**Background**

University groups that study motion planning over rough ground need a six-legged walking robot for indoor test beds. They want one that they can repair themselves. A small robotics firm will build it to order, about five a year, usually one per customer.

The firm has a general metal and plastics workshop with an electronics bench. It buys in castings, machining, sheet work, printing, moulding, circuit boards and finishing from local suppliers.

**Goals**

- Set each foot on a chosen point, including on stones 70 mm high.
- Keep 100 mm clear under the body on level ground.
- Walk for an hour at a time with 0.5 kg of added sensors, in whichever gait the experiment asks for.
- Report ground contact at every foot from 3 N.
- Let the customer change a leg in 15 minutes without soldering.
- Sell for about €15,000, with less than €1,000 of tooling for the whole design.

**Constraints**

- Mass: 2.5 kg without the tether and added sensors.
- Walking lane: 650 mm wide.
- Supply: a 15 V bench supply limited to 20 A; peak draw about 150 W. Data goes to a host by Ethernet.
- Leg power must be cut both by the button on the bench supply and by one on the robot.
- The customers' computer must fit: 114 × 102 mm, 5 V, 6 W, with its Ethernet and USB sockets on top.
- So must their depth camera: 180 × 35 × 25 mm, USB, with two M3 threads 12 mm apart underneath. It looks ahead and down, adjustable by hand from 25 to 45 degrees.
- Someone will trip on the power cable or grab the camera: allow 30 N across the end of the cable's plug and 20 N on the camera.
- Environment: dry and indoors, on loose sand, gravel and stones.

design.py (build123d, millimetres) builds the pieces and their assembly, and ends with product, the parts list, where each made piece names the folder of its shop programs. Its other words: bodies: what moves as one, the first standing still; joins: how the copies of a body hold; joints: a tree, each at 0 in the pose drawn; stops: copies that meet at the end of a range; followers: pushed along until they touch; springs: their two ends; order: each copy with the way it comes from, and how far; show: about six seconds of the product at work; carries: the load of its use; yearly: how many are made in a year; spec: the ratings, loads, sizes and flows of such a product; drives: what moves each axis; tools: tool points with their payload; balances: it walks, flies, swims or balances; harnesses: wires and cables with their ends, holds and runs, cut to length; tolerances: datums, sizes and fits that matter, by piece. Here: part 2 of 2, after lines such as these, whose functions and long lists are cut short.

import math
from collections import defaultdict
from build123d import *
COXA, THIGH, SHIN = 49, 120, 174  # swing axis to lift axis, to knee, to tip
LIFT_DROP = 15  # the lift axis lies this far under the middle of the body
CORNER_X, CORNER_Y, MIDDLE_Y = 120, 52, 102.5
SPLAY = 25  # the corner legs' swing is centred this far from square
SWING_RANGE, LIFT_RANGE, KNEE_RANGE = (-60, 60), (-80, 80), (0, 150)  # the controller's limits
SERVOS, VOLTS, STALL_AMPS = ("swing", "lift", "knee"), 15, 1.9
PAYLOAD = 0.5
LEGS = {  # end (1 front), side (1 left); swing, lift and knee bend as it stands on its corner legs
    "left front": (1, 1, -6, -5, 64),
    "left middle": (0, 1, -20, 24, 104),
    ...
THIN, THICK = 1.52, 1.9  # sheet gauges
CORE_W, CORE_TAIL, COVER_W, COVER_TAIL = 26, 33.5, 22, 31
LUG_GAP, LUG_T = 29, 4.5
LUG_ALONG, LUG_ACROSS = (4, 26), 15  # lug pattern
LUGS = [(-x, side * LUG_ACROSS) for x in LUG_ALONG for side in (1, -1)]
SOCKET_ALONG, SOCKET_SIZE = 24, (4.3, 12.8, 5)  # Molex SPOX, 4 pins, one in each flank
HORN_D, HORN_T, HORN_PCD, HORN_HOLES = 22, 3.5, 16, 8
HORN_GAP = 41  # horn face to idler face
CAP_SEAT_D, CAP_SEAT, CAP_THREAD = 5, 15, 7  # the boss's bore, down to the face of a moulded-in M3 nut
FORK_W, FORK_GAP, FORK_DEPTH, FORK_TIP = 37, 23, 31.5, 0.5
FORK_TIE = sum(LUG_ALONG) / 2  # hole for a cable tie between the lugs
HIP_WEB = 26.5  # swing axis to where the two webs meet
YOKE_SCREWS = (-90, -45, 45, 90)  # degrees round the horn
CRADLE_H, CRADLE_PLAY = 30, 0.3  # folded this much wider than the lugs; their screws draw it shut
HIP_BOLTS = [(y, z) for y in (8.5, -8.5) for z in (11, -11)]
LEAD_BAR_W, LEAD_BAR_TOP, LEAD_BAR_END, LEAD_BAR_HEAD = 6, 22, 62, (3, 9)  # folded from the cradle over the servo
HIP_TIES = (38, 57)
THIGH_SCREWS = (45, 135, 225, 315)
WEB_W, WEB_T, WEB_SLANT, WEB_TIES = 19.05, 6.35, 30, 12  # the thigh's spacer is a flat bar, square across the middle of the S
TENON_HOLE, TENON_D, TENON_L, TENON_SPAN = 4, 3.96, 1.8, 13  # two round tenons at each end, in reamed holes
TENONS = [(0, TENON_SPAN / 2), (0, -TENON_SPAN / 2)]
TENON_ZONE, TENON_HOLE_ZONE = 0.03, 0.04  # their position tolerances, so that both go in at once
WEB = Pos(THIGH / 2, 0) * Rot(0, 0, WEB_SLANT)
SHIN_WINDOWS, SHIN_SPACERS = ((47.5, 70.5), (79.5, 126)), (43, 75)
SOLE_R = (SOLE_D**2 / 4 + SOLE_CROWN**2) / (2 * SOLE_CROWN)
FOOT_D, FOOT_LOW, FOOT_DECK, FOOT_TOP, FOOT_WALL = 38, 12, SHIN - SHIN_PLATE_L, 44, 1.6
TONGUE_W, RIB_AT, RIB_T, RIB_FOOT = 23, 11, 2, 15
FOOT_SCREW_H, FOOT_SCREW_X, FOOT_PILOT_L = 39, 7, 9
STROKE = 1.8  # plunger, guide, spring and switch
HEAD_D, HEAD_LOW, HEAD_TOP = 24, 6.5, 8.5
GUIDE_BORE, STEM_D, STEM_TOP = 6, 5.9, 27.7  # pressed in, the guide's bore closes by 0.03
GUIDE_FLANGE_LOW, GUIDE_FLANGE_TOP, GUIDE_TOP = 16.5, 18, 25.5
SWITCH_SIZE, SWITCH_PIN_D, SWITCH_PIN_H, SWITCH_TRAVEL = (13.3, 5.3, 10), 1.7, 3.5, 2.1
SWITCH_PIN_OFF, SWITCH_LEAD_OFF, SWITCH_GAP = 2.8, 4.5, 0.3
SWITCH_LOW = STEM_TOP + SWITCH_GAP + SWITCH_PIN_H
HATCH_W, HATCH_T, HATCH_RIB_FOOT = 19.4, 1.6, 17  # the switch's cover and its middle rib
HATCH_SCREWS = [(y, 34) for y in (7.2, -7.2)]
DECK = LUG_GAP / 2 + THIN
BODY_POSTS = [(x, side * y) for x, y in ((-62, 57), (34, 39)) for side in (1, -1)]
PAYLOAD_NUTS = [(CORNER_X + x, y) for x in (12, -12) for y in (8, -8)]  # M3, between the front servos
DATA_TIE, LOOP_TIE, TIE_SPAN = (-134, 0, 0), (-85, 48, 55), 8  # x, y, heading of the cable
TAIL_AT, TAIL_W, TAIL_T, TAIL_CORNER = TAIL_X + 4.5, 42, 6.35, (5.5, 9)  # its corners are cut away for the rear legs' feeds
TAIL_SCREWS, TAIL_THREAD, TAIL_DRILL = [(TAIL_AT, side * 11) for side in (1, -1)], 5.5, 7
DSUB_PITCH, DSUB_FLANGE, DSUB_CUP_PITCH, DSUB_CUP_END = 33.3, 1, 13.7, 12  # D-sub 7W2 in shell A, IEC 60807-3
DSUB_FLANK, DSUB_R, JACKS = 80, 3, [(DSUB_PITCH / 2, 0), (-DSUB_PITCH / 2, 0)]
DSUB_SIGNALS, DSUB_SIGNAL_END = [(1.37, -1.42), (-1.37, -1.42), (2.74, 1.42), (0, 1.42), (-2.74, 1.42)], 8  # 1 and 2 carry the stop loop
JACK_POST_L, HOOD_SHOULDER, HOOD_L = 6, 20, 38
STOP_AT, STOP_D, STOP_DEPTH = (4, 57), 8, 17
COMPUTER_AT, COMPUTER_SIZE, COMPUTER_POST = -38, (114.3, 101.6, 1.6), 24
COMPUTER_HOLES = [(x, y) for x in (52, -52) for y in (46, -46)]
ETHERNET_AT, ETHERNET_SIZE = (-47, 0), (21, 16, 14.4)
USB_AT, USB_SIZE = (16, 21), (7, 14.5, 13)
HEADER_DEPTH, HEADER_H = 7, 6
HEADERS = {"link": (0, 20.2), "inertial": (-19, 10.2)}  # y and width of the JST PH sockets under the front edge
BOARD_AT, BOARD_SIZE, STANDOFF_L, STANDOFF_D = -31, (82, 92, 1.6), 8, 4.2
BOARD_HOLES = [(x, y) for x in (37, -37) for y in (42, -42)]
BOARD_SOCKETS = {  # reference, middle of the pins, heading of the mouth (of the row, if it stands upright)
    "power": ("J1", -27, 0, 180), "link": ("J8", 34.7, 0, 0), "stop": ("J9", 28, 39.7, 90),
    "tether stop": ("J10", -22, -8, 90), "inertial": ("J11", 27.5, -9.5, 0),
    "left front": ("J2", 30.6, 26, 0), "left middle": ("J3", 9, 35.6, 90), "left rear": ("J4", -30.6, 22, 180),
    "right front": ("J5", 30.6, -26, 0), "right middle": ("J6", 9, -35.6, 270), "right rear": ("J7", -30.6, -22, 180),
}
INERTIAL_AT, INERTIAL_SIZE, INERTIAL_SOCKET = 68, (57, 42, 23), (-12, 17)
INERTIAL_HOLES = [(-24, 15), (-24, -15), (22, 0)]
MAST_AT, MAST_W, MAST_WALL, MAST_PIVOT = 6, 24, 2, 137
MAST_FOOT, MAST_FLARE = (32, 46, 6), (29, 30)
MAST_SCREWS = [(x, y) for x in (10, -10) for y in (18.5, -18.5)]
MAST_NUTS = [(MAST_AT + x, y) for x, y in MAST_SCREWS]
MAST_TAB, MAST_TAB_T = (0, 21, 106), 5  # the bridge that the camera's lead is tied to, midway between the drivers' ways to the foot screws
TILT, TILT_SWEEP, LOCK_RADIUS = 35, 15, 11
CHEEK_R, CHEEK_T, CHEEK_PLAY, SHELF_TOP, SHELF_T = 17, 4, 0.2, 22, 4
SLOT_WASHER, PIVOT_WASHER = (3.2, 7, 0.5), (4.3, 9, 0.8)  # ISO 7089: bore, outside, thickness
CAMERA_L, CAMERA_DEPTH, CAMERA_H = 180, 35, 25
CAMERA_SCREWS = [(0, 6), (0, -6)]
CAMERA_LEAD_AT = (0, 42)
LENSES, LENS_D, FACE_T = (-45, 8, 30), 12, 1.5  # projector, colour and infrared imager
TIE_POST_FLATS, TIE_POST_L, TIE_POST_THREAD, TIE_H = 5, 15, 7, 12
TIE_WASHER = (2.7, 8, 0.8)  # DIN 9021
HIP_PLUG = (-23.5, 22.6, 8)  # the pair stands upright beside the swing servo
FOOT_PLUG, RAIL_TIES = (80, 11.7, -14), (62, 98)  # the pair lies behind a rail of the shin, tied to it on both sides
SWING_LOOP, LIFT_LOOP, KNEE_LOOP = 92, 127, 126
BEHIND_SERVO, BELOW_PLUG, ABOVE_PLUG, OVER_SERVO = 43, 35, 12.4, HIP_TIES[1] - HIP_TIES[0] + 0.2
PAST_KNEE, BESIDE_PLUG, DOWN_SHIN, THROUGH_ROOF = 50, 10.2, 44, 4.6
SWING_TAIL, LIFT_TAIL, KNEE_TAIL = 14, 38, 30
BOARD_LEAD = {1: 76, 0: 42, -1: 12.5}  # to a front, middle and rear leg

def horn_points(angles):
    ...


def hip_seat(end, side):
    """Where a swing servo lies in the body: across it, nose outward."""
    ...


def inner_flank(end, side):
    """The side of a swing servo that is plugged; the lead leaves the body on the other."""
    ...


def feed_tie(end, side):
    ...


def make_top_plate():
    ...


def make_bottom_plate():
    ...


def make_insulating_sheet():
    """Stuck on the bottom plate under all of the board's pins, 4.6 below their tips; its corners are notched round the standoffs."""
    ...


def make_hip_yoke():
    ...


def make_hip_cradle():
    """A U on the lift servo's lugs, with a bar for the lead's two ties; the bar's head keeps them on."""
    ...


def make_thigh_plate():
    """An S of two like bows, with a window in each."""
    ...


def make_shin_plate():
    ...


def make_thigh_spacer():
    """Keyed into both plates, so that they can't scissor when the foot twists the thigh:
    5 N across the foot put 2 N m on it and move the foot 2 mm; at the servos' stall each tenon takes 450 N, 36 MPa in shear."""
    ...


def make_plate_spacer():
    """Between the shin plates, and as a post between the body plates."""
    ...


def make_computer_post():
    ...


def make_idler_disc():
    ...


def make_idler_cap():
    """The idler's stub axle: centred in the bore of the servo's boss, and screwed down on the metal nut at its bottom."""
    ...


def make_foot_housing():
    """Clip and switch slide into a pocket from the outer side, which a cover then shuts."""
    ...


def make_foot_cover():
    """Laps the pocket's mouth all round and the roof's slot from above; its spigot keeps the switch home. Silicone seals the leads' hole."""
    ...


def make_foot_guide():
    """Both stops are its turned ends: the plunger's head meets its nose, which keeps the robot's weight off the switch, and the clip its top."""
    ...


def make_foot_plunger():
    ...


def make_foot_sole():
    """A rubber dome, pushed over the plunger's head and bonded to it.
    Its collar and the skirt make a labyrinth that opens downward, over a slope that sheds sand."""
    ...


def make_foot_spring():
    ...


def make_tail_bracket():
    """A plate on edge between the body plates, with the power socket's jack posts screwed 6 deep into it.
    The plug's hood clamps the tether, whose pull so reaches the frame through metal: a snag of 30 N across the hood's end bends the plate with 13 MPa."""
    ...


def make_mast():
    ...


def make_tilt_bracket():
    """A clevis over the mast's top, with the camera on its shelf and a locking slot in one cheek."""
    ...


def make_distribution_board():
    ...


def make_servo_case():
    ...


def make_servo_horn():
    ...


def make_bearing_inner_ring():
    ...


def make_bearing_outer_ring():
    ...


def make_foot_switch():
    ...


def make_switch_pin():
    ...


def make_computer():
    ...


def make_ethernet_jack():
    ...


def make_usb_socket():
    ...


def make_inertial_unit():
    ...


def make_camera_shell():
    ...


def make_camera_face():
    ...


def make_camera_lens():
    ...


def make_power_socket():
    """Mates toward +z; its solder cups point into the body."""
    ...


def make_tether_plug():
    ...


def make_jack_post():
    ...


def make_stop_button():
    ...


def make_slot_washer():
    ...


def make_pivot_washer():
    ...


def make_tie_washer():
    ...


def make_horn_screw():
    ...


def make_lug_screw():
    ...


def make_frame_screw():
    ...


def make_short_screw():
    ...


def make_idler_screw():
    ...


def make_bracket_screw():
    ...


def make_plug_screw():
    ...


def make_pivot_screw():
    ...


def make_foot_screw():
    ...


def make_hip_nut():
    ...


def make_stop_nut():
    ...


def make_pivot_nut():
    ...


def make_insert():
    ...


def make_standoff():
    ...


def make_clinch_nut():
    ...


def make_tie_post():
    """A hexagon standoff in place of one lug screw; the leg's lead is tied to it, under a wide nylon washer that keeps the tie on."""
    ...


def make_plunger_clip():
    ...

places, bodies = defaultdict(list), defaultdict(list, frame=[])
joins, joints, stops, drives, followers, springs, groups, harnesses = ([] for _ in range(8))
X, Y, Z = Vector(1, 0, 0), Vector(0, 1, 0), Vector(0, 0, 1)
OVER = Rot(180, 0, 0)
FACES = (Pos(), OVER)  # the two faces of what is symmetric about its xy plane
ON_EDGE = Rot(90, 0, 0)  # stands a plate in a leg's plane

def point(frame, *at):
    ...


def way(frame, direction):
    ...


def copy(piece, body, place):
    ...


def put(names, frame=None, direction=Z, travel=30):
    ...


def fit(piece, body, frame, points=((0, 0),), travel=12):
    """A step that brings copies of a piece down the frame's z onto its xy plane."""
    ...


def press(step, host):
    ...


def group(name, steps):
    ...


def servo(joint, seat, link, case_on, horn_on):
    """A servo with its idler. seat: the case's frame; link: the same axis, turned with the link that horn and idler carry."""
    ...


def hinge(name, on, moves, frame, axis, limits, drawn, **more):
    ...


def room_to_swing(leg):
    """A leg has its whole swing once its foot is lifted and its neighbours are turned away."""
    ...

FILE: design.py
def foot(leg, tip):
    """A sprung plunger that works a microswitch. tip: z points up the shin, x to its outer side."""
    shin, toe, contact = leg + " shin", leg + " toe", leg + " contact"
    housing, guide, cover = (copy(piece, shin, tip) for piece in ("Foot housing", "Foot guide", "Foot cover"))
    plunger, sole, clip = copy("Foot plunger", toe, tip), copy("Foot sole", toe, tip), copy("Plunger clip", toe, tip * Pos(0, 0, GUIDE_TOP))
    spring = copy("Foot spring", shin, tip * Pos(0, 0, HEAD_TOP))
    switch, pin = copy("Foot switch", shin, tip * Pos(SWITCH_PIN_OFF, 0, SWITCH_LOW)), copy("Switch pin", contact, tip * Pos(0, 0, STEM_TOP + SWITCH_GAP))
    joins.extend([[guide, housing, "press"], [sole, plunger, "glue"], [clip, plunger, "snap"]])
    for name, body, height, travel in ((leg + " foot", toe, GUIDE_FLANGE_LOW, STROKE), (leg + " switch", contact, SWITCH_LOW, SWITCH_TRAVEL)):
        joints.append({"name": name, "type": "slide", "on": shin, "moves": body, "at": point(tip, 0, 0, height), "axis": way(tip, Z), "range": [0, travel]})
    stops.extend([{"joint": leg + " foot", "at": 0, "between": [clip, guide]}, {"joint": leg + " foot", "at": STROKE, "between": [plunger, guide]}])
    followers.append({"joint": leg + " switch", "between": [pin, plunger], "toward": -1})
    springs.append({"copy": spring, "from": [toe, point(tip, 0, 0, HEAD_TOP)], "to": [shin, point(tip, 0, 0, GUIDE_FLANGE_LOW)]})
    return (switch, housing, cover), group(leg + " foot", [
        put(housing), put(guide, tip, -Z), put(spring, tip, -Z), put(plunger, tip, -Z), put(clip, tip, X), put(sole, tip, -Z), put([switch, pin], tip, X),
        put(cover, tip, X), fit("Foot screw", shin, tip * Location(Plane.YZ.offset(TONGUE_W / 2 + HATCH_T)), HATCH_SCREWS)])


def socket(on, by, frame, at, out, row, **more):
    return {"on": on, "by": by, "at": point(frame, *at), "out": way(frame, out), "row": way(frame, row), **more}


def board_socket(name, **more):
    return {"board": "Distribution board-1", "ref": BOARD_SOCKETS[name][0], **more}


def breakout(frame, at, along):
    return {"at": point(frame, *at), "along": way(frame, along)}


def inline(by, mates, frame, at, out, row, **more):
    """One half of a latched plug pair between two harnesses."""
    return {"by": by, "mates": mates, "at": point(frame, *at), "out": way(frame, out), "row": way(frame, row), **more}


def tie(on, frame, at, along=X):
    return {"tie": on, **breakout(frame, at, along)}


def twisted_pair(start, stop, *cores):
    return {"kind": "2xAWG28 black PTFE twisted pair robot cable", "d": 1.4, "from": start, "to": stop,
            "cores": [[net, str(first), str(second), colour, 0.05] for (net, first, second), colour in zip(cores, ("grey", "black"))]}


def foot_plug(leg, mates, shin, out):
    x, y, z = FOOT_PLUG
    return inline("SL 2", mates, shin, (x, LEGS[leg][1] * y, z), out, Z, body=leg + " shin")


def rail_tie(leg, plate, shin, along):
    return tie(plate, shin, (along, LEGS[leg][1] * (LUG_GAP / 2 - 1.2), FOOT_PLUG[2]))


def supply_pair(net, start, plus, minus, stop, to_plus=2, to_minus=1):
    return [[name, f"{start}.{first}", f"{stop}.{second}", "AWG24 black silicone", STALL_AMPS] for name, first, second in ((net, plus, to_plus), ("GND", minus, to_minus))]


# A leg's wiring parts at the hip and in the shin. Hip plug: 1, 2 returns and 5, 6 supplies of lift and knee servo; 3, 7 the bus; 4, 8 the foot.
# Each servo has one plug and its own fused pair of wires, so no contact carries more than one motor's current.
# The bus goes on from plug to plug, two of its fine cores in a crimp made for AWG22.

def wire_feed(leg, case):
    """From the board to the swing servo and the hip plug; it lies still between the plates, and is laid before the computer goes in."""
    end, side = LEGS[leg][:2]
    name, number, seat, inward = leg.capitalize(), list(LEGS).index(leg) + 1, BODY * hip_seat(end, side), inner_flank(end, side)
    x, y, z = HIP_PLUG
    ends = {
        "board": board_socket(leg, keyed="numbered sleeve"),
        "swing": socket(case, "SPOX 4", seat, (-SOCKET_ALONG, inward * CORE_W / 2, 0), Y * inward, Z),
        "hip": inline("Micro-Fit 2x4", name + " leg.hip", seat, (x, -inward * y, z), -Z, X),
    }
    holds = {
        "branch": breakout(seat, (-SOCKET_ALONG - 4, inward * 28, -2.5), Y * -inward),
        "floor": tie("Bottom plate-1", FLOOR * feed_tie(end, side), (0, 0, 2.4), Y * -inward),
    }
    behind = [point(seat, -33, inward * 18, -3), point(seat, -42, inward * 8, -8)]
    runs = [
        ["board", BOARD_LEAD[end], "branch", SWING_TAIL, "swing"],
        {"via": ["branch", BEHIND_SERVO, *behind, "floor", BELOW_PLUG, point(seat, -36, -inward * 18, -11.5), "hip"], "cover": "braid"},
    ]
    wires = [*supply_pair(f"SWING{number}", "board", 6, 1, "swing"),
             *supply_pair(f"LIFT{number}", "board", 7, 2, "hip", 5, 1), *supply_pair(f"KNEE{number}", "board", 8, 3, "hip", 6, 2)]
    pairs = [twisted_pair("board", "swing", ("BUS_A", 4, 3), ("BUS_B", 9, 4)), twisted_pair("swing", "hip", ("BUS_A", 3, 3), ("BUS_B", 4, 7)),
             twisted_pair("board", "hip", (f"FOOT{number}", 10, 8), ("GND", 5, 4))]
    harnesses.append({"name": name + " feed", "after": "Distribution board-1", "ends": ends, "holds": holds, "runs": runs, "wires": wires, "cables": pairs})


def wire_leg(leg, frames, cases, anchors, last):
    """All that flexes. It is laid on the bench once the leg's last screw is in, and is tied on both sides of each joint."""
    end, side = LEGS[leg][:2]
    name, number, inward, mounted = leg.capitalize(), list(LEGS).index(leg) + 1, inner_flank(end, side), f"@{leg} leg"
    seat, hip, thigh, shin = frames
    post, cradle, web, fork = anchors
    x, y, z = HIP_PLUG
    ends = {
        "hip": inline("Micro-Fit 2x4", name + " feed.hip", seat, (x, -inward * y, z), Z, X, after=mounted),
        "lift": socket(cases[0], "SPOX 4", hip, (COXA + CORE_W / 2, 0, SOCKET_ALONG - LIFT_DROP), X, Y),
        "knee": socket(cases[1], "SPOX 4", shin, (SOCKET_ALONG, 0, -CORE_W / 2), -Z, Y),
        "foot": foot_plug(leg, name + " foot.plug", shin, -X),
    }
    holds = {
        "body": tie(post, seat, (1 - LUG_ALONG[1], -inward * (LUG_ACROSS + TIE_WASHER[1] / 2 + 2.2), DECK + TIE_H), Z) | {"after": mounted},
        "hip in": tie(cradle, hip, (HIP_TIES[0], 0, LEAD_BAR_TOP + 2.3)),
        "hip out": tie(cradle, hip, (HIP_TIES[1], 0, LEAD_BAR_TOP + 2.3)),
        "thigh": tie(web, thigh * ON_EDGE * WEB, (0, WEB_W / 2 + 2, 0), Z * -side),
        "fork": tie(fork, shin, (FORK_TIE, side * LUG_GAP / 2, -FORK_W / 2 - 2.6)),
        "shin": rail_tie(leg, fork, shin, RAIL_TIES[0]),
    }
    arch = [point(seat, -21, -inward * 18, 37), point(seat, -8, -inward * 7, 41), point(hip, 14, 0, 32), point(hip, 28, 0, 26)]
    sag = [point(hip, COXA + 26, -6 * side, 18), point(thigh, 32, -10 * side, 0), point(thigh, 44, -13 * side, -8)]
    rise = [point(thigh, 62, 12 * side, 22), point(shin, -8, 6 * side, -24)]
    runs = [
        {"via": ["hip", ABOVE_PLUG, "body", SWING_LOOP, *arch, "hip in"], "cover": "braid"},  # sleeved past post and yoke
        ["hip in", OVER_SERVO, "hip out", LIFT_LOOP, *sag, "thigh", KNEE_LOOP, *rise, "fork"],
        ["hip out", LIFT_TAIL, point(hip, COXA + 24, 2 * side, 16), "lift"],
        ["fork", KNEE_TAIL, point(shin, 27, 6 * side, -26), "knee"],
        ["fork", PAST_KNEE, point(shin, 36, 11 * side, -20), "shin", BESIDE_PLUG, "foot"],
    ]
    wires = [*supply_pair(f"LIFT{number}", "hip", 5, 1, "lift"), *supply_pair(f"KNEE{number}", "hip", 6, 2, "knee")]
    pairs = [twisted_pair("hip", "lift", ("BUS_A", 3, 3), ("BUS_B", 7, 4)), twisted_pair("lift", "knee", ("BUS_A", 3, 3), ("BUS_B", 4, 4)),
             twisted_pair("hip", "foot", (f"FOOT{number}", 8, 1), ("GND", 4, 2))]
    harnesses.append({"name": name + " leg", "after": last, "ends": ends, "holds": holds, "runs": runs, "wires": wires, "cables": pairs})


def wire_foot(leg, shin, tip, plate, switch, housing, cover, last):
    """The switch's own leads, with a plug crimped on before it goes into the foot."""
    name, number, hole = leg.capitalize(), list(LEGS).index(leg) + 1, SWITCH_PIN_OFF + SWITCH_LEAD_OFF
    harnesses.append({
        "name": name + " foot", "after": switch,
        "ends": {"plug": foot_plug(leg, name + " leg.foot", shin, X) | {"after": last},
                 "switch": socket(switch, "lead", tip, (hole, 0, SWITCH_LOW + SWITCH_SIZE[2]), Z, Y, pitch=1.3)},
        "holds": {"shin": rail_tie(leg, plate, shin, RAIL_TIES[1]) | {"after": last},
                  "seal": {"by": "glue", "on": housing, "after": cover, **breakout(tip, (hole, 0, FOOT_TOP + 2), Z)}},
        "runs": [["plug", BESIDE_PLUG, "shin", DOWN_SHIN, "seal", THROUGH_ROOF, "switch"]],
        "wires": [[net, f"plug.{pin}", f"switch.{pin}", f"AWG26 {colour}", 0.05] for pin, net, colour in ((1, f"FOOT{number}", "grey"), (2, "GND", "black"))]})


def leg_frames(end, side, swing, lift, knee):
    """Hip, thigh and shin in the body's frame; x runs along each link."""
    hip = hip_seat(end, side) * Rot(0, 0, swing - end * side * SPLAY)
    thigh = hip * Pos(COXA, 0, -LIFT_DROP) * Rot(0, -lift, 0)
    return hip, thigh, thigh * Pos(THIGH, 0, 0) * Rot(0, knee, 0)


def standing_on(*legs):
    """Where the body is when the soles of three legs touch the floor."""
    a, b, c = ((leg_frames(*LEGS[leg])[2] * Pos(SHIN - SOLE_R, 0, 0)).position for leg in legs)
    up = (b - a).cross(c - a).normalized()
    return Plane(origin=up * (up.dot(a) - SOLE_R), x_dir=X - up * up.X, z_dir=up).location.inverse()


BODY = standing_on("left rear", "right rear", "right front")
TOP, FLOOR, BELLY = BODY * Pos(0, 0, DECK), BODY * Pos(0, 0, -LUG_GAP / 2), BODY * OVER * Pos(0, 0, DECK)


def build_leg(leg, end, side, swing, lift, knee):
    """One leg, horns to the rear. Gives the steps that bring its swing servo, and the rest of it, to the body."""
    on_hip, on_thigh, on_shin = (f"{leg} {link}" for link in ("hip", "thigh", "shin"))
    across = Rot(-90 * side, 0, 0)
    swing_seat = BODY * hip_seat(end, side)
    hip, thigh, shin = (BODY * frame for frame in leg_frames(end, side, swing, lift, knee))
    lift_seat = hip * Pos(COXA, 0, -LIFT_DROP) * Rot(0, 90, 0) * across
    knee_seat = shin * Rot(0, 180, 0) * across
    tip = shin * Pos(SHIN, 0, 0) * Rot(0, -90, 0)

    hinge(leg + " swing", "frame", on_hip, hip, Z, SWING_RANGE, swing, after=room_to_swing(leg))
    hinge(leg + " lift", on_hip, on_thigh, thigh, -Y, LIFT_RANGE, lift)
    hinge(leg + " knee", on_thigh, on_shin, shin, Y, KNEE_RANGE, knee)
    swing_case, swing_servo = servo(leg + " swing", swing_seat, hip, "frame", on_hip)
    lift_case, lift_servo = servo(leg + " lift", lift_seat, thigh * across, on_hip, on_thigh)
    knee_case, knee_servo = servo(leg + " knee", knee_seat, thigh * Pos(THIGH, 0, 0) * across, on_shin, on_thigh)
    sensor, whole_foot = foot(leg, tip)

    web = hip * Location(Plane.YZ.offset(HIP_WEB))
    cradle_lugs = [(COXA - LUG_ACROSS, along - LIFT_DROP) for along in LUG_ALONG]
    cradle = copy("Hip cradle", on_hip, hip)
    whole_hip = group(on_hip, [
        put(copy("Hip yoke", on_hip, hip)), put(cradle, hip, X),
        fit("Lug screw", on_hip, web * OVER * Pos(0, 0, THICK), HIP_BOLTS, 45), fit("Hip nut", on_hip, web * Pos(0, 0, THIN), HIP_BOLTS),
        put(lift_servo, hip, X),
        *[fit("Lug screw", on_hip, hip * ON_EDGE * face * Pos(0, 0, DECK + CRADLE_PLAY / 2), cradle_lugs) for face in FACES]])

    middle = shin * ON_EDGE
    spacers = [(x, 0) for x in SHIN_SPACERS]
    shin_spacers = fit("Plate spacer", on_shin, middle * Pos(0, 0, -LUG_GAP / 2), spacers, 45)
    fixings = (("Lug screw", [(-x, y) for x, y in LUGS]), ("Frame screw", spacers), ("Foot screw", [(SHIN - FOOT_SCREW_H, y) for y in (FOOT_SCREW_X, -FOOT_SCREW_X)]))
    near, far = ([fit(piece, on_shin, middle * face * Pos(0, 0, DECK), at) for piece, at in fixings] for face in FACES)
    shin_plates = [copy("Shin plate", on_shin, middle * Pos(0, 0, z)) for z in (-DECK, LUG_GAP / 2)]
    whole_shin = group(on_shin, [
        put(knee_servo), put(shin_plates[0], middle, -Z), far[0],
        shin_spacers, far[1], put(whole_foot, middle, Z, 45), far[2],
        put(shin_plates[1], middle, Z, 12), *near])

    middle = thigh * ON_EDGE
    thigh_spacer = copy("Thigh spacer", on_thigh, middle * WEB * Pos(0, 0, -HORN_GAP / 2))
    fixings = (("Horn screw", 0, horn_points(THIGH_SCREWS)), ("Frame screw", THIGH / 2, [(0, 0)]), ("Horn screw", THIGH, horn_points(THIGH_SCREWS)))
    near, far = ([fit(piece, on_thigh, middle * face * Pos(x, 0, HORN_GAP / 2 + THICK), at) for piece, x, at in fixings] for face in FACES)
    whole_leg = group(leg + " leg", [
        put(whole_hip), put(copy("Thigh plate", on_thigh, middle * Pos(0, 0, -HORN_GAP / 2 - THICK)), middle, -Z), far[0],
        put(thigh_spacer, middle, Z, 50), far[1], put(whole_shin, middle, Z, 50), far[2],
        fit("Thigh plate", on_thigh, middle * Pos(0, 0, HORN_GAP / 2)), *near])

    deck, post_at = swing_seat * Pos(0, 0, DECK), (-LUG_ALONG[1], -inner_flank(end, side) * LUG_ACROSS)
    post, post_top = fit("Tie post", "frame", deck, [post_at]), deck * Pos(0, 0, TIE_POST_L)
    anchors, last = (post["put"][0], cradle, thigh_spacer, shin_plates[side < 0]), near[-1]["put"][-1]
    wire_feed(leg, swing_case)
    wire_leg(leg, (swing_seat, hip, thigh, shin), (lift_case, knee_case), anchors, last)
    wire_foot(leg, shin, tip, shin_plates[side < 0], *sensor, last)
    return ([put(swing_servo, BODY, Z, 50), fit("Lug screw", "frame", swing_seat * OVER * Pos(0, 0, DECK), LUGS)],
            [fit("Lug screw", "frame", deck, [at for at in LUGS if at != post_at]), post,
             fit("Tie washer", "frame", post_top, [post_at]), fit("Lug screw", "frame", post_top * Pos(0, 0, TIE_WASHER[2]), [post_at]),
             put(whole_leg, hip, X, 40), *[fit("Horn screw", on_hip, hip * face * Pos(0, 0, HORN_GAP / 2 + THICK), horn_points(YOKE_SCREWS)) for face in FACES]])


INLET = BODY * Pos(TAIL_AT - TAIL_T / 2, 0, 0) * Location(Plane.YZ) * OVER  # z points out of the tail
PLUG = INLET * Pos(0, 0, DSUB_FLANGE + JACK_POST_L)
BOARD = BODY * Pos(BOARD_AT, 0, STANDOFF_L - DECK)
COMPUTER = FLOOR * Pos(COMPUTER_AT, 0, COMPUTER_POST)
ETHERNET, USB = (COMPUTER * Pos(*at, COMPUTER_SIZE[2]) for at in (ETHERNET_AT, USB_AT))
INERTIAL = FLOOR * Pos(INERTIAL_AT, 0, 0)
MAST = TOP * Pos(MAST_AT, 0, 0)
PIVOT = MAST * Pos(0, 0, MAST_PIVOT)
CAMERA = PIVOT * Rot(0, TILT, 0) * Pos(0, 0, SHELF_TOP)


def build_tail():
    bracket = copy("Tail bracket", "frame", INLET * Pos(0, 0, -TAIL_T))
    tail = group("tail", [put(bracket), fit("Power socket", "frame", INLET, travel=20), fit("Jack post", "frame", INLET * Pos(0, 0, DSUB_FLANGE), JACKS)])
    return ([put(tail, BODY, -X), fit("Short screw", "frame", BELLY, TAIL_SCREWS)],
            [fit("Tether plug", "frame", PLUG), fit("Plug screw", "frame", PLUG * Pos(0, 0, HOOD_SHOULDER), JACKS, 45)])


def build_electronics():
    joins.extend([part, "Computer-1", "solder"] for part in ("Ethernet jack-1", "USB socket-1"))
    joins.append(["Insulating sheet-1", "Bottom plate-1", "glue"])
    return [
        fit("Insulating sheet", "frame", FLOOR * Pos(BOARD_AT, 0), travel=40),
        fit("Distribution board", "frame", BOARD, travel=40), fit("Short screw", "frame", BOARD * Pos(0, 0, BOARD_SIZE[2]), BOARD_HOLES, 40),
        fit("Inertial unit", "frame", INERTIAL, travel=40), fit("Short screw", "frame", BELLY * Pos(INERTIAL_AT, 0), INERTIAL_HOLES),
        fit("Computer post", "frame", FLOOR * Pos(COMPUTER_AT, 0), COMPUTER_HOLES, 40), fit("Frame screw", "frame", BELLY * Pos(COMPUTER_AT, 0), COMPUTER_HOLES),
        put([copy("Computer", "frame", COMPUTER), copy("Ethernet jack", "frame", ETHERNET), copy("USB socket", "frame", USB)], BODY),
        fit("Frame screw", "frame", COMPUTER * Pos(0, 0, COMPUTER_SIZE[2]), COMPUTER_HOLES, 25)]


def build_lid():
    """The top plate with the stop button, and then the mast, which comes off from above."""
    plate, mast = copy("Top plate", "frame", TOP * Pos(0, 0, -THIN)), copy("Mast", "frame", MAST)
    whole_mast = group("mast", [put(mast), press(fit("Insert", "frame", PIVOT * ON_EDGE * Pos(0, -LOCK_RADIUS, MAST_W / 2)), mast)])
    on_foot = MAST * Pos(0, 0, MAST_FOOT[2])
    lid = group("lid", [
        put(plate), press(put([copy("Clinch nut", "frame", TOP * Pos(x, y, -THIN) * OVER) for x, y in MAST_NUTS + PAYLOAD_NUTS], BODY, -Z), plate),
        fit("Stop button", "frame", TOP, [STOP_AT], 25), fit("Stop nut", "frame", TOP * Pos(*STOP_AT, -THIN) * OVER, travel=25)])
    return [put(lid, BODY, Z, 40), fit("Frame screw", "frame", TOP, BODY_POSTS), fit("Short screw", "frame", TOP, TAIL_SCREWS),
            put(whole_mast, BODY), fit("Slot washer", "frame", on_foot, MAST_SCREWS), fit("Bracket screw", "frame", on_foot * Pos(0, 0, SLOT_WASHER[2]), MAST_SCREWS)]


def build_head():
    bracket = copy("Tilt bracket", "head", PIVOT * Rot(0, TILT, 0))
    front = CAMERA * Pos(CAMERA_DEPTH / 2 - FACE_T, 0, CAMERA_H / 2) * Location(Plane.YZ)
    camera = [copy("Camera shell", "head", CAMERA), copy("Camera face", "head", front), *[copy("Camera lens", "head", front * Pos(y, 0)) for y in LENSES]]
    head = group("head", [put(camera), put(bracket, CAMERA, -Z), fit("Bracket screw", "head", CAMERA * OVER * Pos(0, 0, SHELF_T), CAMERA_SCREWS, 50)])
    right, left = (PIVOT * ON_EDGE * face * Pos(0, 0, MAST_W / 2 + CHEEK_PLAY + CHEEK_T) for face in FACES)
    washers = [fit("Slot washer", "frame", right, [(0, -LOCK_RADIUS)]), fit("Pivot washer", "frame", right), fit("Pivot washer", "frame", left)]
    lock = fit("Bracket screw", "frame", right * Pos(0, 0, SLOT_WASHER[2]), [(0, -LOCK_RADIUS)])
    on_washer = Pos(0, 0, PIVOT_WASHER[2])
    joints.append({"name": "camera tilt", "type": "hinge", "on": "frame", "moves": "head", "at": point(PIVOT, 0, 0, 0), "axis": way(PIVOT, Y),
                   "range": [-TILT_SWEEP, TILT_SWEEP], "holds_by": ["Mast-1", bracket]})
    stops.extend({"joint": "camera tilt", "at": at, "between": [bracket, *lock["put"]]} for at in (-TILT_SWEEP, TILT_SWEEP))
    return [put(head, BODY, Z, 40), *washers, fit("Pivot screw", "frame", right * on_washer, travel=45), fit("Pivot nut", "frame", left * on_washer), lock]


# Rails: 15 V from a bench supply limited to 20 A, which the tether, D-sub, inlet wires and XT60 bear; then a 15 A blade fuse,
#   and a transistor that blocks a reversed supply from all that follows.
#   Servo rail: 15 V; 4 A in the walk, 14 A with the swing and lift servos of a tripod at stall. All 18 at stall would ask 34 A:
#   the servos' torque limits keep the sum under 15 A, and failing that the supply's limit or the fuse cuts it.
#   Each servo, 1.9 A at stall, has its own resettable fuse (holds 1.5 A, trips by 3 A), AWG24 pair and 3 A plug.
#   The servos have their drivers and potentiometers inside and share one RS-485 pair.
#   Stop: one closed loop through the deck's button and down the tether to the operator's mushroom button, which is part of the bench supply and left out with it.
#   Opening it cuts the servo rail, which stays off until the loop is closed and the computer arms it anew.
#   5 V, 1.8 A from the board's converter, ahead of the stop and behind a 2 A fuse: computer (2.5 A fuse, link lead), and from there camera (USB);
#   inertial unit (resettable 0.2 A fuse, its lead).
#   3.3 V, 0.1 A from the board's regulator: bus driver, stop latch, and the input chip that reads the six foot switches through the legs' leads.
def wire_body():
    def body(*points):
        return [point(BODY, *at) for at in points]

    def header(name, pins):
        return socket("Computer-1", f"JST PH {pins}", COMPUTER, (COMPUTER_SIZE[0] / 2, HEADERS[name][0], -HEADER_H / 2), X, Y)

    link = [("LINK", "red", 1), ("LINK", "red", 1), ("GND", "black", 1), ("GND", "black", 1), ("TX", "white", 0.01), ("RX", "yellow", 0.01),
            ("DIR", "grey", 0.01), ("SDA", "blue", 0.01), ("SCL", "green", 0.01)]
    serial = [("INERTIAL", "board", "red", 0.1), ("GND", "board", "black", 0.1), ("IMU_TX", "computer", "white", 0.01), ("IMU_RX", "computer", "yellow", 0.01)]
    x, y, z = MAST_TAB
    harnesses.extend([
        {"name": "Inlet", "after": "Jack post-1",  # soldered on the bench, as the stop loop is
         "ends": {"inlet": socket("Power socket-1", "solder", INLET, (0, 0, -DSUB_CUP_END), -Z, X, pitch=DSUB_CUP_PITCH),
                  "board": board_socket("power", after="Distribution board-1")},
         "runs": [["inlet", 49.5, "board"]],
         "wires": [["GND", "inlet.1", "board.1", "AWG12 black silicone", 15], ["VIN", "inlet.2", "board.2", "AWG12 red silicone", 15]]},
        {"name": "Tether stop", "after": "Jack post-1",
         "ends": {"inlet": socket("Power socket-1", "solder", INLET, (0, DSUB_SIGNALS[0][1], -DSUB_SIGNAL_END), -Z, -X, pitch=2 * DSUB_SIGNALS[0][0]),
                  "board": board_socket("tether stop", after="Distribution board-1")},
         "runs": [["inlet", 95, *body((-125, 0, 6), (-100, -2, 5), (-65, -6, 6)), "board"]],
         "wires": [["LOOP", "inlet.1", "board.1", "AWG26 red silicone", 0.01], ["GND", "inlet.2", "board.3", "AWG26 black silicone", 0.01]]},
        {"name": "Link", "after": "Computer-1", "ends": {"board": board_socket("link", after="Distribution board-1"), "computer": header("link", 9)},
         "runs": [["board", 38, *body((33, 0, 0)), "computer"]],
         "wires": [[net, f"board.{pin}", f"computer.{pin}", f"AWG{24 if amps > 0.5 else 28} {colour} silicone", amps] for pin, (net, colour, amps) in enumerate(link, 1)]},
        {"name": "Inertial", "after": "Computer-1",
         "ends": {"board": board_socket("inertial", after="Distribution board-1"), "computer": header("inertial", 4) | {"keyed": "labelled sleeve"},
                  "unit": socket("Inertial unit-1", "JST PH 4", INERTIAL, (-INERTIAL_SIZE[0] / 2, *INERTIAL_SOCKET), -X, Y)},
         "runs": [["computer", 19, "unit"], ["board", 46, *body((2, -10, 3), (20, -12, 0)), "unit"]],
         "wires": [[net, f"{source}.{pin}", f"unit.{pin}", f"AWG28 {colour} silicone", amps] for pin, (net, source, colour, amps) in enumerate(serial, 1)]},
        {"name": "Stop", "after": "Computer-1",  # its spare length is tucked in between the plates, clear of their edges
         "ends": {"board": board_socket("stop"), "button": socket("Stop button-1", "solder", TOP, (*STOP_AT, -STOP_DEPTH), -Z, X, pitch=3)},
         "runs": [{"via": ["board", 72, *body((-1, 53, -4), (19, 52, -4), (24, 44, -4), (31, 49, -4), (22, 57, -4), (7, 57, -7)), "button"], "dressed": True}],
         "wires": [["STOP", "board.1", "button.1", "AWG26 red silicone", 0.01], ["LOOP", "board.2", "button.2", "AWG26 black silicone", 0.01]]},
        {"name": "Camera",  # its spare length hangs in a loop from the mast's head to the top plate
         "ends": {"camera": socket("Camera shell-1", "lead", CAMERA, (*CAMERA_LEAD_AT, 0), -Z, Y), "computer": socket("USB socket-1", "USB-A", USB, (0, 0, USB_SIZE[2]), Z, Y)},
         "holds": {"over": tie("Mast-1", MAST, (x, y, z + MAST_TAB_T / 2 + 2), -X), "under": tie("Mast-1", MAST, (x, y, z - MAST_TAB_T / 2 - 2)),
                   "deck": tie("Top plate-1", TOP * Pos(*LOOP_TIE[:2]) * Rot(0, 0, LOOP_TIE[2]), (0, 0, 2))},
         "runs": [["camera", 68, "over", 195, *body((-44, 21, 121), (-77, 22, 103), (-96, 24, 75), (-102, 28, 40)), "deck",
                   163, *body((-72, 60, 42), (-62, 47, 72), (-40, 30, 100)), "under", 108, *body((24, 21, 96), (-14, 21, 68)), "computer"]],
         "cables": [{"kind": "black USB cable", "d": 3.5, "from": "camera", "to": "computer", "amps": 0.5}]},
        {"name": "Data tether",
         "ends": {"computer": socket("Ethernet jack-1", "RJ45", ETHERNET, (-ETHERNET_SIZE[0] / 2, 0, ETHERNET_SIZE[2] / 2), -X, Y),
                  "host": {"by": "open", "at": [-335, -112, 3], "out": [0.8, 0.6, 0]}},
         "holds": {"tail": tie("Top plate-1", TOP, (*DATA_TIE[:2], 2.3), -X)},
         "runs": [["computer", 16.5, "tail", 380, *body((-175, -16, 24), (-208, -38, -25), (-210, -48, -112), (-240, -70, -182)), "host"]],
         "cables": [{"kind": "slim Cat6 black", "d": 3.8, "from": "computer", "to": "host", "amps": 0.05}]},
        {"name": "Power tether",
         "ends": {"plug": socket("Power socket-1", "D-sub 4", PLUG, (0, 0, HOOD_L), Z, X, drawn="Tether plug-1", amps=40, mm2=6),
                  "supply": {"by": "open", "at": [-543, -95, 6], "out": [0.85, 0.5, 0]}},
         "runs": [["plug", 440, *body((-250, -3, -9), (-298, -12, -44), (-345, -25, -98), (-398, -45, -162)), "supply"]],
         "cables": [{"kind": "2x4 + 2x0.25 red silicone cable", "d": 9.8, "from": "plug", "to": "supply",
                     "cores": [["GND", "1", "1", "black", 15], ["VIN", "2", "2", "red", 15],
                               ["LOOP", "3", "3", "yellow 0.25 mm2", 0.01], ["GND", "4", "4", "white 0.25 mm2", 0.01]]}]},
    ])

def build_robot():
    bottom = copy("Bottom plate", "frame", BODY * Pos(0, 0, -DECK))
    standoffs = [copy("Standoff", "frame", BOARD * Pos(x, y, -STANDOFF_L)) for x, y in BOARD_HOLES]
    swing_servos, legs = zip(*[build_leg(leg, *values) for leg, values in LEGS.items()])
    tail, tether = build_tail()
    steps = [
        put(bottom), press(put(standoffs, BODY, -Z), bottom),
        fit("Plate spacer", "frame", FLOOR, BODY_POSTS), fit("Frame screw", "frame", BELLY, BODY_POSTS),
        *sum(swing_servos, []), *tail, *build_electronics(), *build_lid(), *sum(legs, []), *build_head(), *tether]
    return groups + steps


# ================= The walk

# The feet stand under the middle of the thighs, so that lift and knee servo share the lever. The worst servo then gives, of its rated 0.5 N m:
#   tripod gait, unladen: 0.47 RMS, 0.8 at peak; with the payload, wave gait: 0.38 RMS, and at rest on six legs 0.35.
#   A laden tripod asks 0.56 RMS, and is for short stretches only.
STANCE, STRIDE, STEP_HEIGHT = 113, 40, 35  # swing axis to foot; half a stride; lift of a swinging foot


def reach(leg, ahead, raised, out=STANCE):
    """Joint values that set a foot so far ahead of its neutral place, and so far above the floor, however the body leans."""
    end, side, *drawn = LEGS[leg]
    splay, axis = math.radians(end * SPLAY), hip_seat(end, side).position - Z * LIFT_DROP
    x, y, _ = (BODY * Pos(axis)).position
    sole = (BODY.inverse() * Pos(x + out * math.sin(splay) + ahead, y + side * out * math.cos(splay), raised + SOLE_R + 0.2)).position - axis
    swing = side * (end * SPLAY - math.degrees(math.atan2(sole.X, side * sole.Y)))
    span, drop = math.hypot(sole.X, sole.Y) - COXA, -sole.Z
    chord, shin = math.hypot(span, drop), SHIN - SOLE_R
    lift = math.degrees(math.acos((THIGH**2 + chord**2 - shin**2) / (2 * THIGH * chord)) - math.atan2(drop, span))
    knee = math.degrees(math.acos((chord**2 - THIGH**2 - shin**2) / (2 * THIGH * shin)))
    return {f"{leg} {joint}": round(angle - zero, 1) for joint, angle, zero in zip(SERVOS, (swing, lift, knee), drawn)}


def tripod(ahead, first_raised, second_raised):
    """One tripod stands ahead by as much as the other stands behind."""
    move = {}
    for number, leg in enumerate(LEGS):
        move |= reach(leg, -ahead, second_raised) if number % 2 else reach(leg, ahead, first_raised)
    return move


def walk():
    cycle = [tripod(0, 0, STEP_HEIGHT), tripod(-STRIDE, 0, 0), tripod(0, STEP_HEIGHT, 0), tripod(STRIDE, 0, 0)]
    return [
        *[{"move": move, "seconds": 0.7} for move in cycle[-1:] + cycle],
        {"move": reach("right front", 90, 210, 200), "seconds": 1},
        {"move": reach("right front", 110, 80, 150), "seconds": 0.7},
        {"move": {"right front foot": STROKE}, "seconds": 0.3}]


order = build_robot()
wire_body()

# ================= Parts list

SERVO = "Dynamixel RX-28 smart servo, 12 to 18.5 V, 1.9 A at stall, 193:1, RS-485, with horn and lug nuts"
BEARING = "ball bearing MR85ZZ 5 x 8 x 2.5"
SWITCH = "sealed long-stroke microswitch D2HW, IP67, with pin plunger, posts and moulded leads, 24 V 1 A, 0.75 N"
SBC = "single-board computer 114 x 102, 5 V 6 W, with Ethernet, USB and 3.3 V serial ports"
DEPTH_CAMERA = "structured-light depth camera 180 mm, USB 5 V 2.5 W, without its desk foot"


def made(folder, material, finish):
    return {"folder": folder, "material": material, "finish": finish}


def unit(name, finish, material, grams, threads=()):
    return {"bought": name, "finish": finish, "material": material, "grams": grams, "threads": list(threads)}


def tapped(d, pitch, points, start, end, male=False):
    return [{"male": male, "d": d, "pitch": pitch, "from": [x, y, start], "to": [x, y, end]} for x, y in points]


CENTRE = [(0, 0)]
CASE_THREADS = [*tapped(2.5, 0.45, LUGS, LUG_GAP / 2, LUG_GAP / 2 - LUG_T), *tapped(2.5, 0.45, LUGS, -LUG_GAP / 2, LUG_T - LUG_GAP / 2),
                *tapped(3, 0.5, CENTRE, -CAP_SEAT, CAP_THREAD - CAP_SEAT)]
HORN_THREADS = tapped(2, 0.4, horn_points(range(0, 360, 360 // HORN_HOLES)), HORN_T, 0)
PIECES = {
    "Top plate": made("top_plate", "aluminium 6061-T6", "aluminium"),
    "Bottom plate": made("bottom_plate", "aluminium 6061-T6", "aluminium"),
    "Hip yoke": made("hip_yoke", "aluminium 5052-H32", "aluminium"),
    "Hip cradle": made("hip_cradle", "aluminium 5052-H32", "aluminium"),
    "Thigh plate": made("thigh_plate", "aluminium 6061-T6", "aluminium"),
    "Shin plate": made("shin_plate", "aluminium 6061-T6", "aluminium"),
    "Thigh spacer": made("thigh_spacer", "aluminium 6061-T6", "aluminium"),
    "Plate spacer": made("plate_spacer", "aluminium 6061-T6", "aluminium"),
    "Computer post": made("computer_post", "acetal (POM)", "black plastic"),
    "Idler disc": made("idler_disc", "aluminium 6061-T6", "aluminium"),
    "Idler cap": made("idler_cap", "aluminium 6061-T6", "aluminium"),
    "Foot housing": made("foot_housing", "PA12", "#e2571e plastic"),
    "Foot cover": made("foot_cover", "PA12", "#e2571e plastic"),
    "Foot guide": made("foot_guide", "acetal (POM)", "white plastic"),
    "Foot plunger": made("foot_plunger", "aluminium 6061-T6", "aluminium"),
    "Foot sole": made("foot_sole", "rubber NR", "#efe3c8 rubber"),
    "Foot spring": made("foot_spring", "stainless steel 304", "stainless steel"),  # spring-hard wire
    "Tail bracket": made("tail_bracket", "aluminium 6061-T6", "black paint"),
    "Mast": made("mast", "PA12", "black plastic"),
    "Tilt bracket": made("tilt_bracket", "PA12", "black plastic"),
    "Distribution board": made("distribution_board", "FR4", "green plastic"),
    "Insulating sheet": made("insulating_sheet", "PC V0", "black plastic"),
    "Servo case": unit(SERVO, "#1b1d26 plastic", "PA6-GF30", 68, CASE_THREADS),
    "Servo horn": unit(SERVO, "aluminium", "aluminium", 4, HORN_THREADS),
    "Bearing inner ring": unit(BEARING, "steel", "steel", 0.15),
    "Bearing outer ring": unit(BEARING, "steel", "steel", 0.25),
    "Foot switch": unit(SWITCH, "black plastic", "PBT-GF30", 1),
    "Switch pin": unit(SWITCH, "red plastic", "acetal (POM)", 0.02),
    "Computer": unit(SBC, "#2c3644 plastic", "FR4", 74),
    "Ethernet jack": unit(SBC, "steel", "steel", 5),
    "USB socket": unit(SBC, "steel", "steel", 2),
    "Inertial unit": unit("inertial measuring unit 57 x 42 x 23, 5 V 0.5 W, serial", "#c8501e paint", "aluminium", 52, tapped(3, 0.5, INERTIAL_HOLES, 0, 6)),
    "Camera shell": unit(DEPTH_CAMERA, "black plastic", "ABS", 135, tapped(3, 0.5, CAMERA_SCREWS, 0, 7.5)),
    "Camera face": unit(DEPTH_CAMERA, "#26262c plastic", "PC", 6),
    "Camera lens": unit(DEPTH_CAMERA, "#27405f plastic", "PC", 0.3),
    "Power socket": unit("D-sub 7W2 panel connector with pins, 40 A, solder cups", "steel", "steel", 11),
    "Tether plug": unit("D-sub 7W2 cable connector with sockets, 40 A, in a hood with cable clamp", "#2450d0 plastic", "ABS", 24),
    "Jack post": unit("D-sub jack post M3", "steel", "brass", 1, [*tapped(3, 0.5, CENTRE, 0, -7, male=True), *tapped(3, 0.5, CENTRE, JACK_POST_L, 0.4)]),
    "Stop button": unit("latching stop push button M8, normally closed, 24 V 0.5 A", "#8c1c18 plastic", "brass", 4, tapped(STOP_D, 0.75, CENTRE, 0, 3 - STOP_DEPTH, male=True)),
    "Stop nut": unit("panel nut M8 x 0.75", "steel", "brass", 0.6, tapped(STOP_D, 0.75, CENTRE, 0, 2)),
    "Tie post": unit("hexagon standoff M2.5 x 15, male and female, 5 across flats", "steel", "brass", 2.6,
                     [*tapped(2.5, 0.45, CENTRE, 0, -6, male=True), *tapped(2.5, 0.45, CENTRE, TIE_POST_L, TIE_POST_L - TIE_POST_THREAD)]),
    "Tie washer": unit("wide nylon washer for M2.5, 2.7 x 8 x 0.8", "black plastic", "PA6", 0.05),
    # Screws in metal threads, and plain nuts, go in with medium threadlocker.
    "Horn screw": {"bought": "ISO4762 M2x5", "finish": "stainless steel"},
    "Lug screw": {"bought": "ISO7380 M2.5x6", "finish": "stainless steel"},
    "Frame screw": {"bought": "ISO7380 M3x8", "finish": "stainless steel"},
    "Short screw": {"bought": "ISO7380 M3x6", "finish": "stainless steel"},
    "Idler screw": {"bought": "ISO7380 M3x12", "finish": "stainless steel"},
    "Bracket screw": {"bought": "ISO4762 M3x10", "finish": "stainless steel"},
    "Plug screw": {"bought": "ISO4762 M3x25", "finish": "stainless steel"},
    "Pivot screw": {"bought": "ISO4762 M4x40", "finish": "stainless steel"},
    "Foot screw": {"bought": "TAPPING 2.2x9.5"},
    "Slot washer": {"bought": "ISO7089 M3", "finish": "stainless steel"},
    "Pivot washer": {"bought": "ISO7089 M4", "finish": "stainless steel"},
    "Hip nut": {"bought": "ISO4032 M2.5", "finish": "stainless steel"},
    "Pivot nut": {"bought": "ISO10511 M4", "finish": "stainless steel"},
    "Insert": {"bought": "INSERT M3x6"},
    "Standoff": {"bought": "STANDOFF M3x8"},
    "Clinch nut": {"bought": "CLINCH M3"},
    "Plunger clip": {"bought": "DIN6799 5"},
}
TOLERANCES = {
    "Thigh plate": {"features": [{"at": point(WEB, x, y, THICK / 2), "d": TENON_HOLE, "size": "H7", "position": TENON_HOLE_ZONE} for x, y in TENONS]},
    "Thigh spacer": {"features": [{"at": [x, y, z], "d": TENON_D, "size": "h8", "position": TENON_ZONE}
                                  for x, y in TENONS for z in (-TENON_L / 2, HORN_GAP + TENON_L / 2)]},
}


def copies(piece, shape):
    return [place * shape for place in places[piece]]


if __name__ == "__main__":
    assembly = Compound(children=[
        *copies("Top plate", make_top_plate()),  # Top plate
        *copies("Bottom plate", make_bottom_plate()),  # Bottom plate
        *copies("Hip yoke", make_hip_yoke()),  # Hip yoke
        *copies("Hip cradle", make_hip_cradle()),  # Hip cradle
        *copies("Thigh plate", make_thigh_plate()),  # Thigh plate
        *copies("Shin plate", make_shin_plate()),  # Shin plate
        *copies("Thigh spacer", make_thigh_spacer()),  # Thigh spacer
        *copies("Plate spacer", make_plate_spacer()),  # Plate spacer
        *copies("Computer post", make_computer_post()),  # Computer post
        *copies("Idler disc", make_idler_disc()),  # Idler disc
        *copies("Idler cap", make_idler_cap()),  # Idler cap
        *copies("Foot housing", make_foot_housing()),  # Foot housing
        *copies("Foot cover", make_foot_cover()),  # Foot cover
        *copies("Foot guide", make_foot_guide()),  # Foot guide
        *copies("Foot plunger", make_foot_plunger()),  # Foot plunger
        *copies("Foot sole", make_foot_sole()),  # Foot sole
        *copies("Foot spring", make_foot_spring()),  # Foot spring
        *copies("Tail bracket", make_tail_bracket()),  # Tail bracket
        *copies("Mast", make_mast()),  # Mast
        *copies("Tilt bracket", make_tilt_bracket()),  # Tilt bracket
        *copies("Distribution board", make_distribution_board()),  # Distribution board
        *copies("Insulating sheet", make_insulating_sheet()),  # Insulating sheet
        *copies("Servo case", make_servo_case()),  # Servo case
        *copies("Servo horn", make_servo_horn()),  # Servo horn
        *copies("Bearing inner ring", make_bearing_inner_ring()),  # Bearing inner ring
        *copies("Bearing outer ring", make_bearing_outer_ring()),  # Bearing outer ring
        *copies("Foot switch", make_foot_switch()),  # Foot switch
        *copies("Switch pin", make_switch_pin()),  # Switch pin
        *copies("Computer", make_computer()),  # Computer
        *copies("Ethernet jack", make_ethernet_jack()),  # Ethernet jack
        *copies("USB socket", make_usb_socket()),  # USB socket
        *copies("Inertial unit", make_inertial_unit()),  # Inertial unit
        *copies("Camera shell", make_camera_shell()),  # Camera shell
        *copies("Camera face", make_camera_face()),  # Camera face
        *copies("Camera lens", make_camera_lens()),  # Camera lens
        *copies("Power socket", make_power_socket()),  # Power socket
        *copies("Tether plug", make_tether_plug()),  # Tether plug
        *copies("Jack post", make_jack_post()),  # Jack post
        *copies("Stop button", make_stop_button()),  # Stop button
        *copies("Stop nut", make_stop_nut()),  # Stop nut
        *copies("Horn screw", make_horn_screw()),  # Horn screw
        *copies("Lug screw", make_lug_screw()),  # Lug screw
        *copies("Frame screw", make_frame_screw()),  # Frame screw
        *copies("Short screw", make_short_screw()),  # Short screw
        *copies("Idler screw", make_idler_screw()),  # Idler screw
        *copies("Bracket screw", make_bracket_screw()),  # Bracket screw
        *copies("Plug screw", make_plug_screw()),  # Plug screw
        *copies("Pivot screw", make_pivot_screw()),  # Pivot screw
        *copies("Foot screw", make_foot_screw()),  # Foot screw
        *copies("Tie washer", make_tie_washer()),  # Tie washer
        *copies("Slot washer", make_slot_washer()),  # Slot washer
        *copies("Pivot washer", make_pivot_washer()),  # Pivot washer
        *copies("Hip nut", make_hip_nut()),  # Hip nut
        *copies("Pivot nut", make_pivot_nut()),  # Pivot nut
        *copies("Insert", make_insert()),  # Insert
        *copies("Standoff", make_standoff()),  # Standoff
        *copies("Clinch nut", make_clinch_nut()),  # Clinch nut
        *copies("Tie post", make_tie_post()),  # Tie post
        *copies("Plunger clip", make_plunger_clip()),  # Plunger clip
    ])

product = {
    "name": "Six-legged walking research robot",
    "yearly": 5,
    "pieces": PIECES,
    "tolerances": TOLERANCES,
    "bodies": dict(bodies),
    "joins": joins,
    "joints": joints,
    "stops": stops,
    "followers": followers,
    "springs": springs,
    "drives": drives,
    "tools": [{"on": "Top plate-1", "at": point(TOP, CORNER_X, 0, 0), "payload_kg": PAYLOAD},
              {"on": "Foot sole-1", "at": point(places["Foot sole"][0], 0, 0, 0), "payload_kg": 0}],
    "carries": [{"on": ["Top plate-1"], "newtons": 10 * PAYLOAD}],
    "balances": True,
    "harnesses": harnesses,
    "order": order,
    "show": walk(),
    "spec": {"grams": 2500, "volts": VOLTS, "watts": 150, "loads": [
        {"on": "Foot sole-5", "newtons": 26, "way": [0.57, 0, 0.82]},  # swing and lift servo both at stall
        {"on": "Tether plug-1", "newtons": 30, "way": [0, 0, -1], "at": point(PLUG, 0, 0, HOOD_L)},  # a snag of the robot's weight
        {"on": "Camera shell-1", "newtons": 20, "way": [1, 0, 0]}]},  # more than tips the robot
}
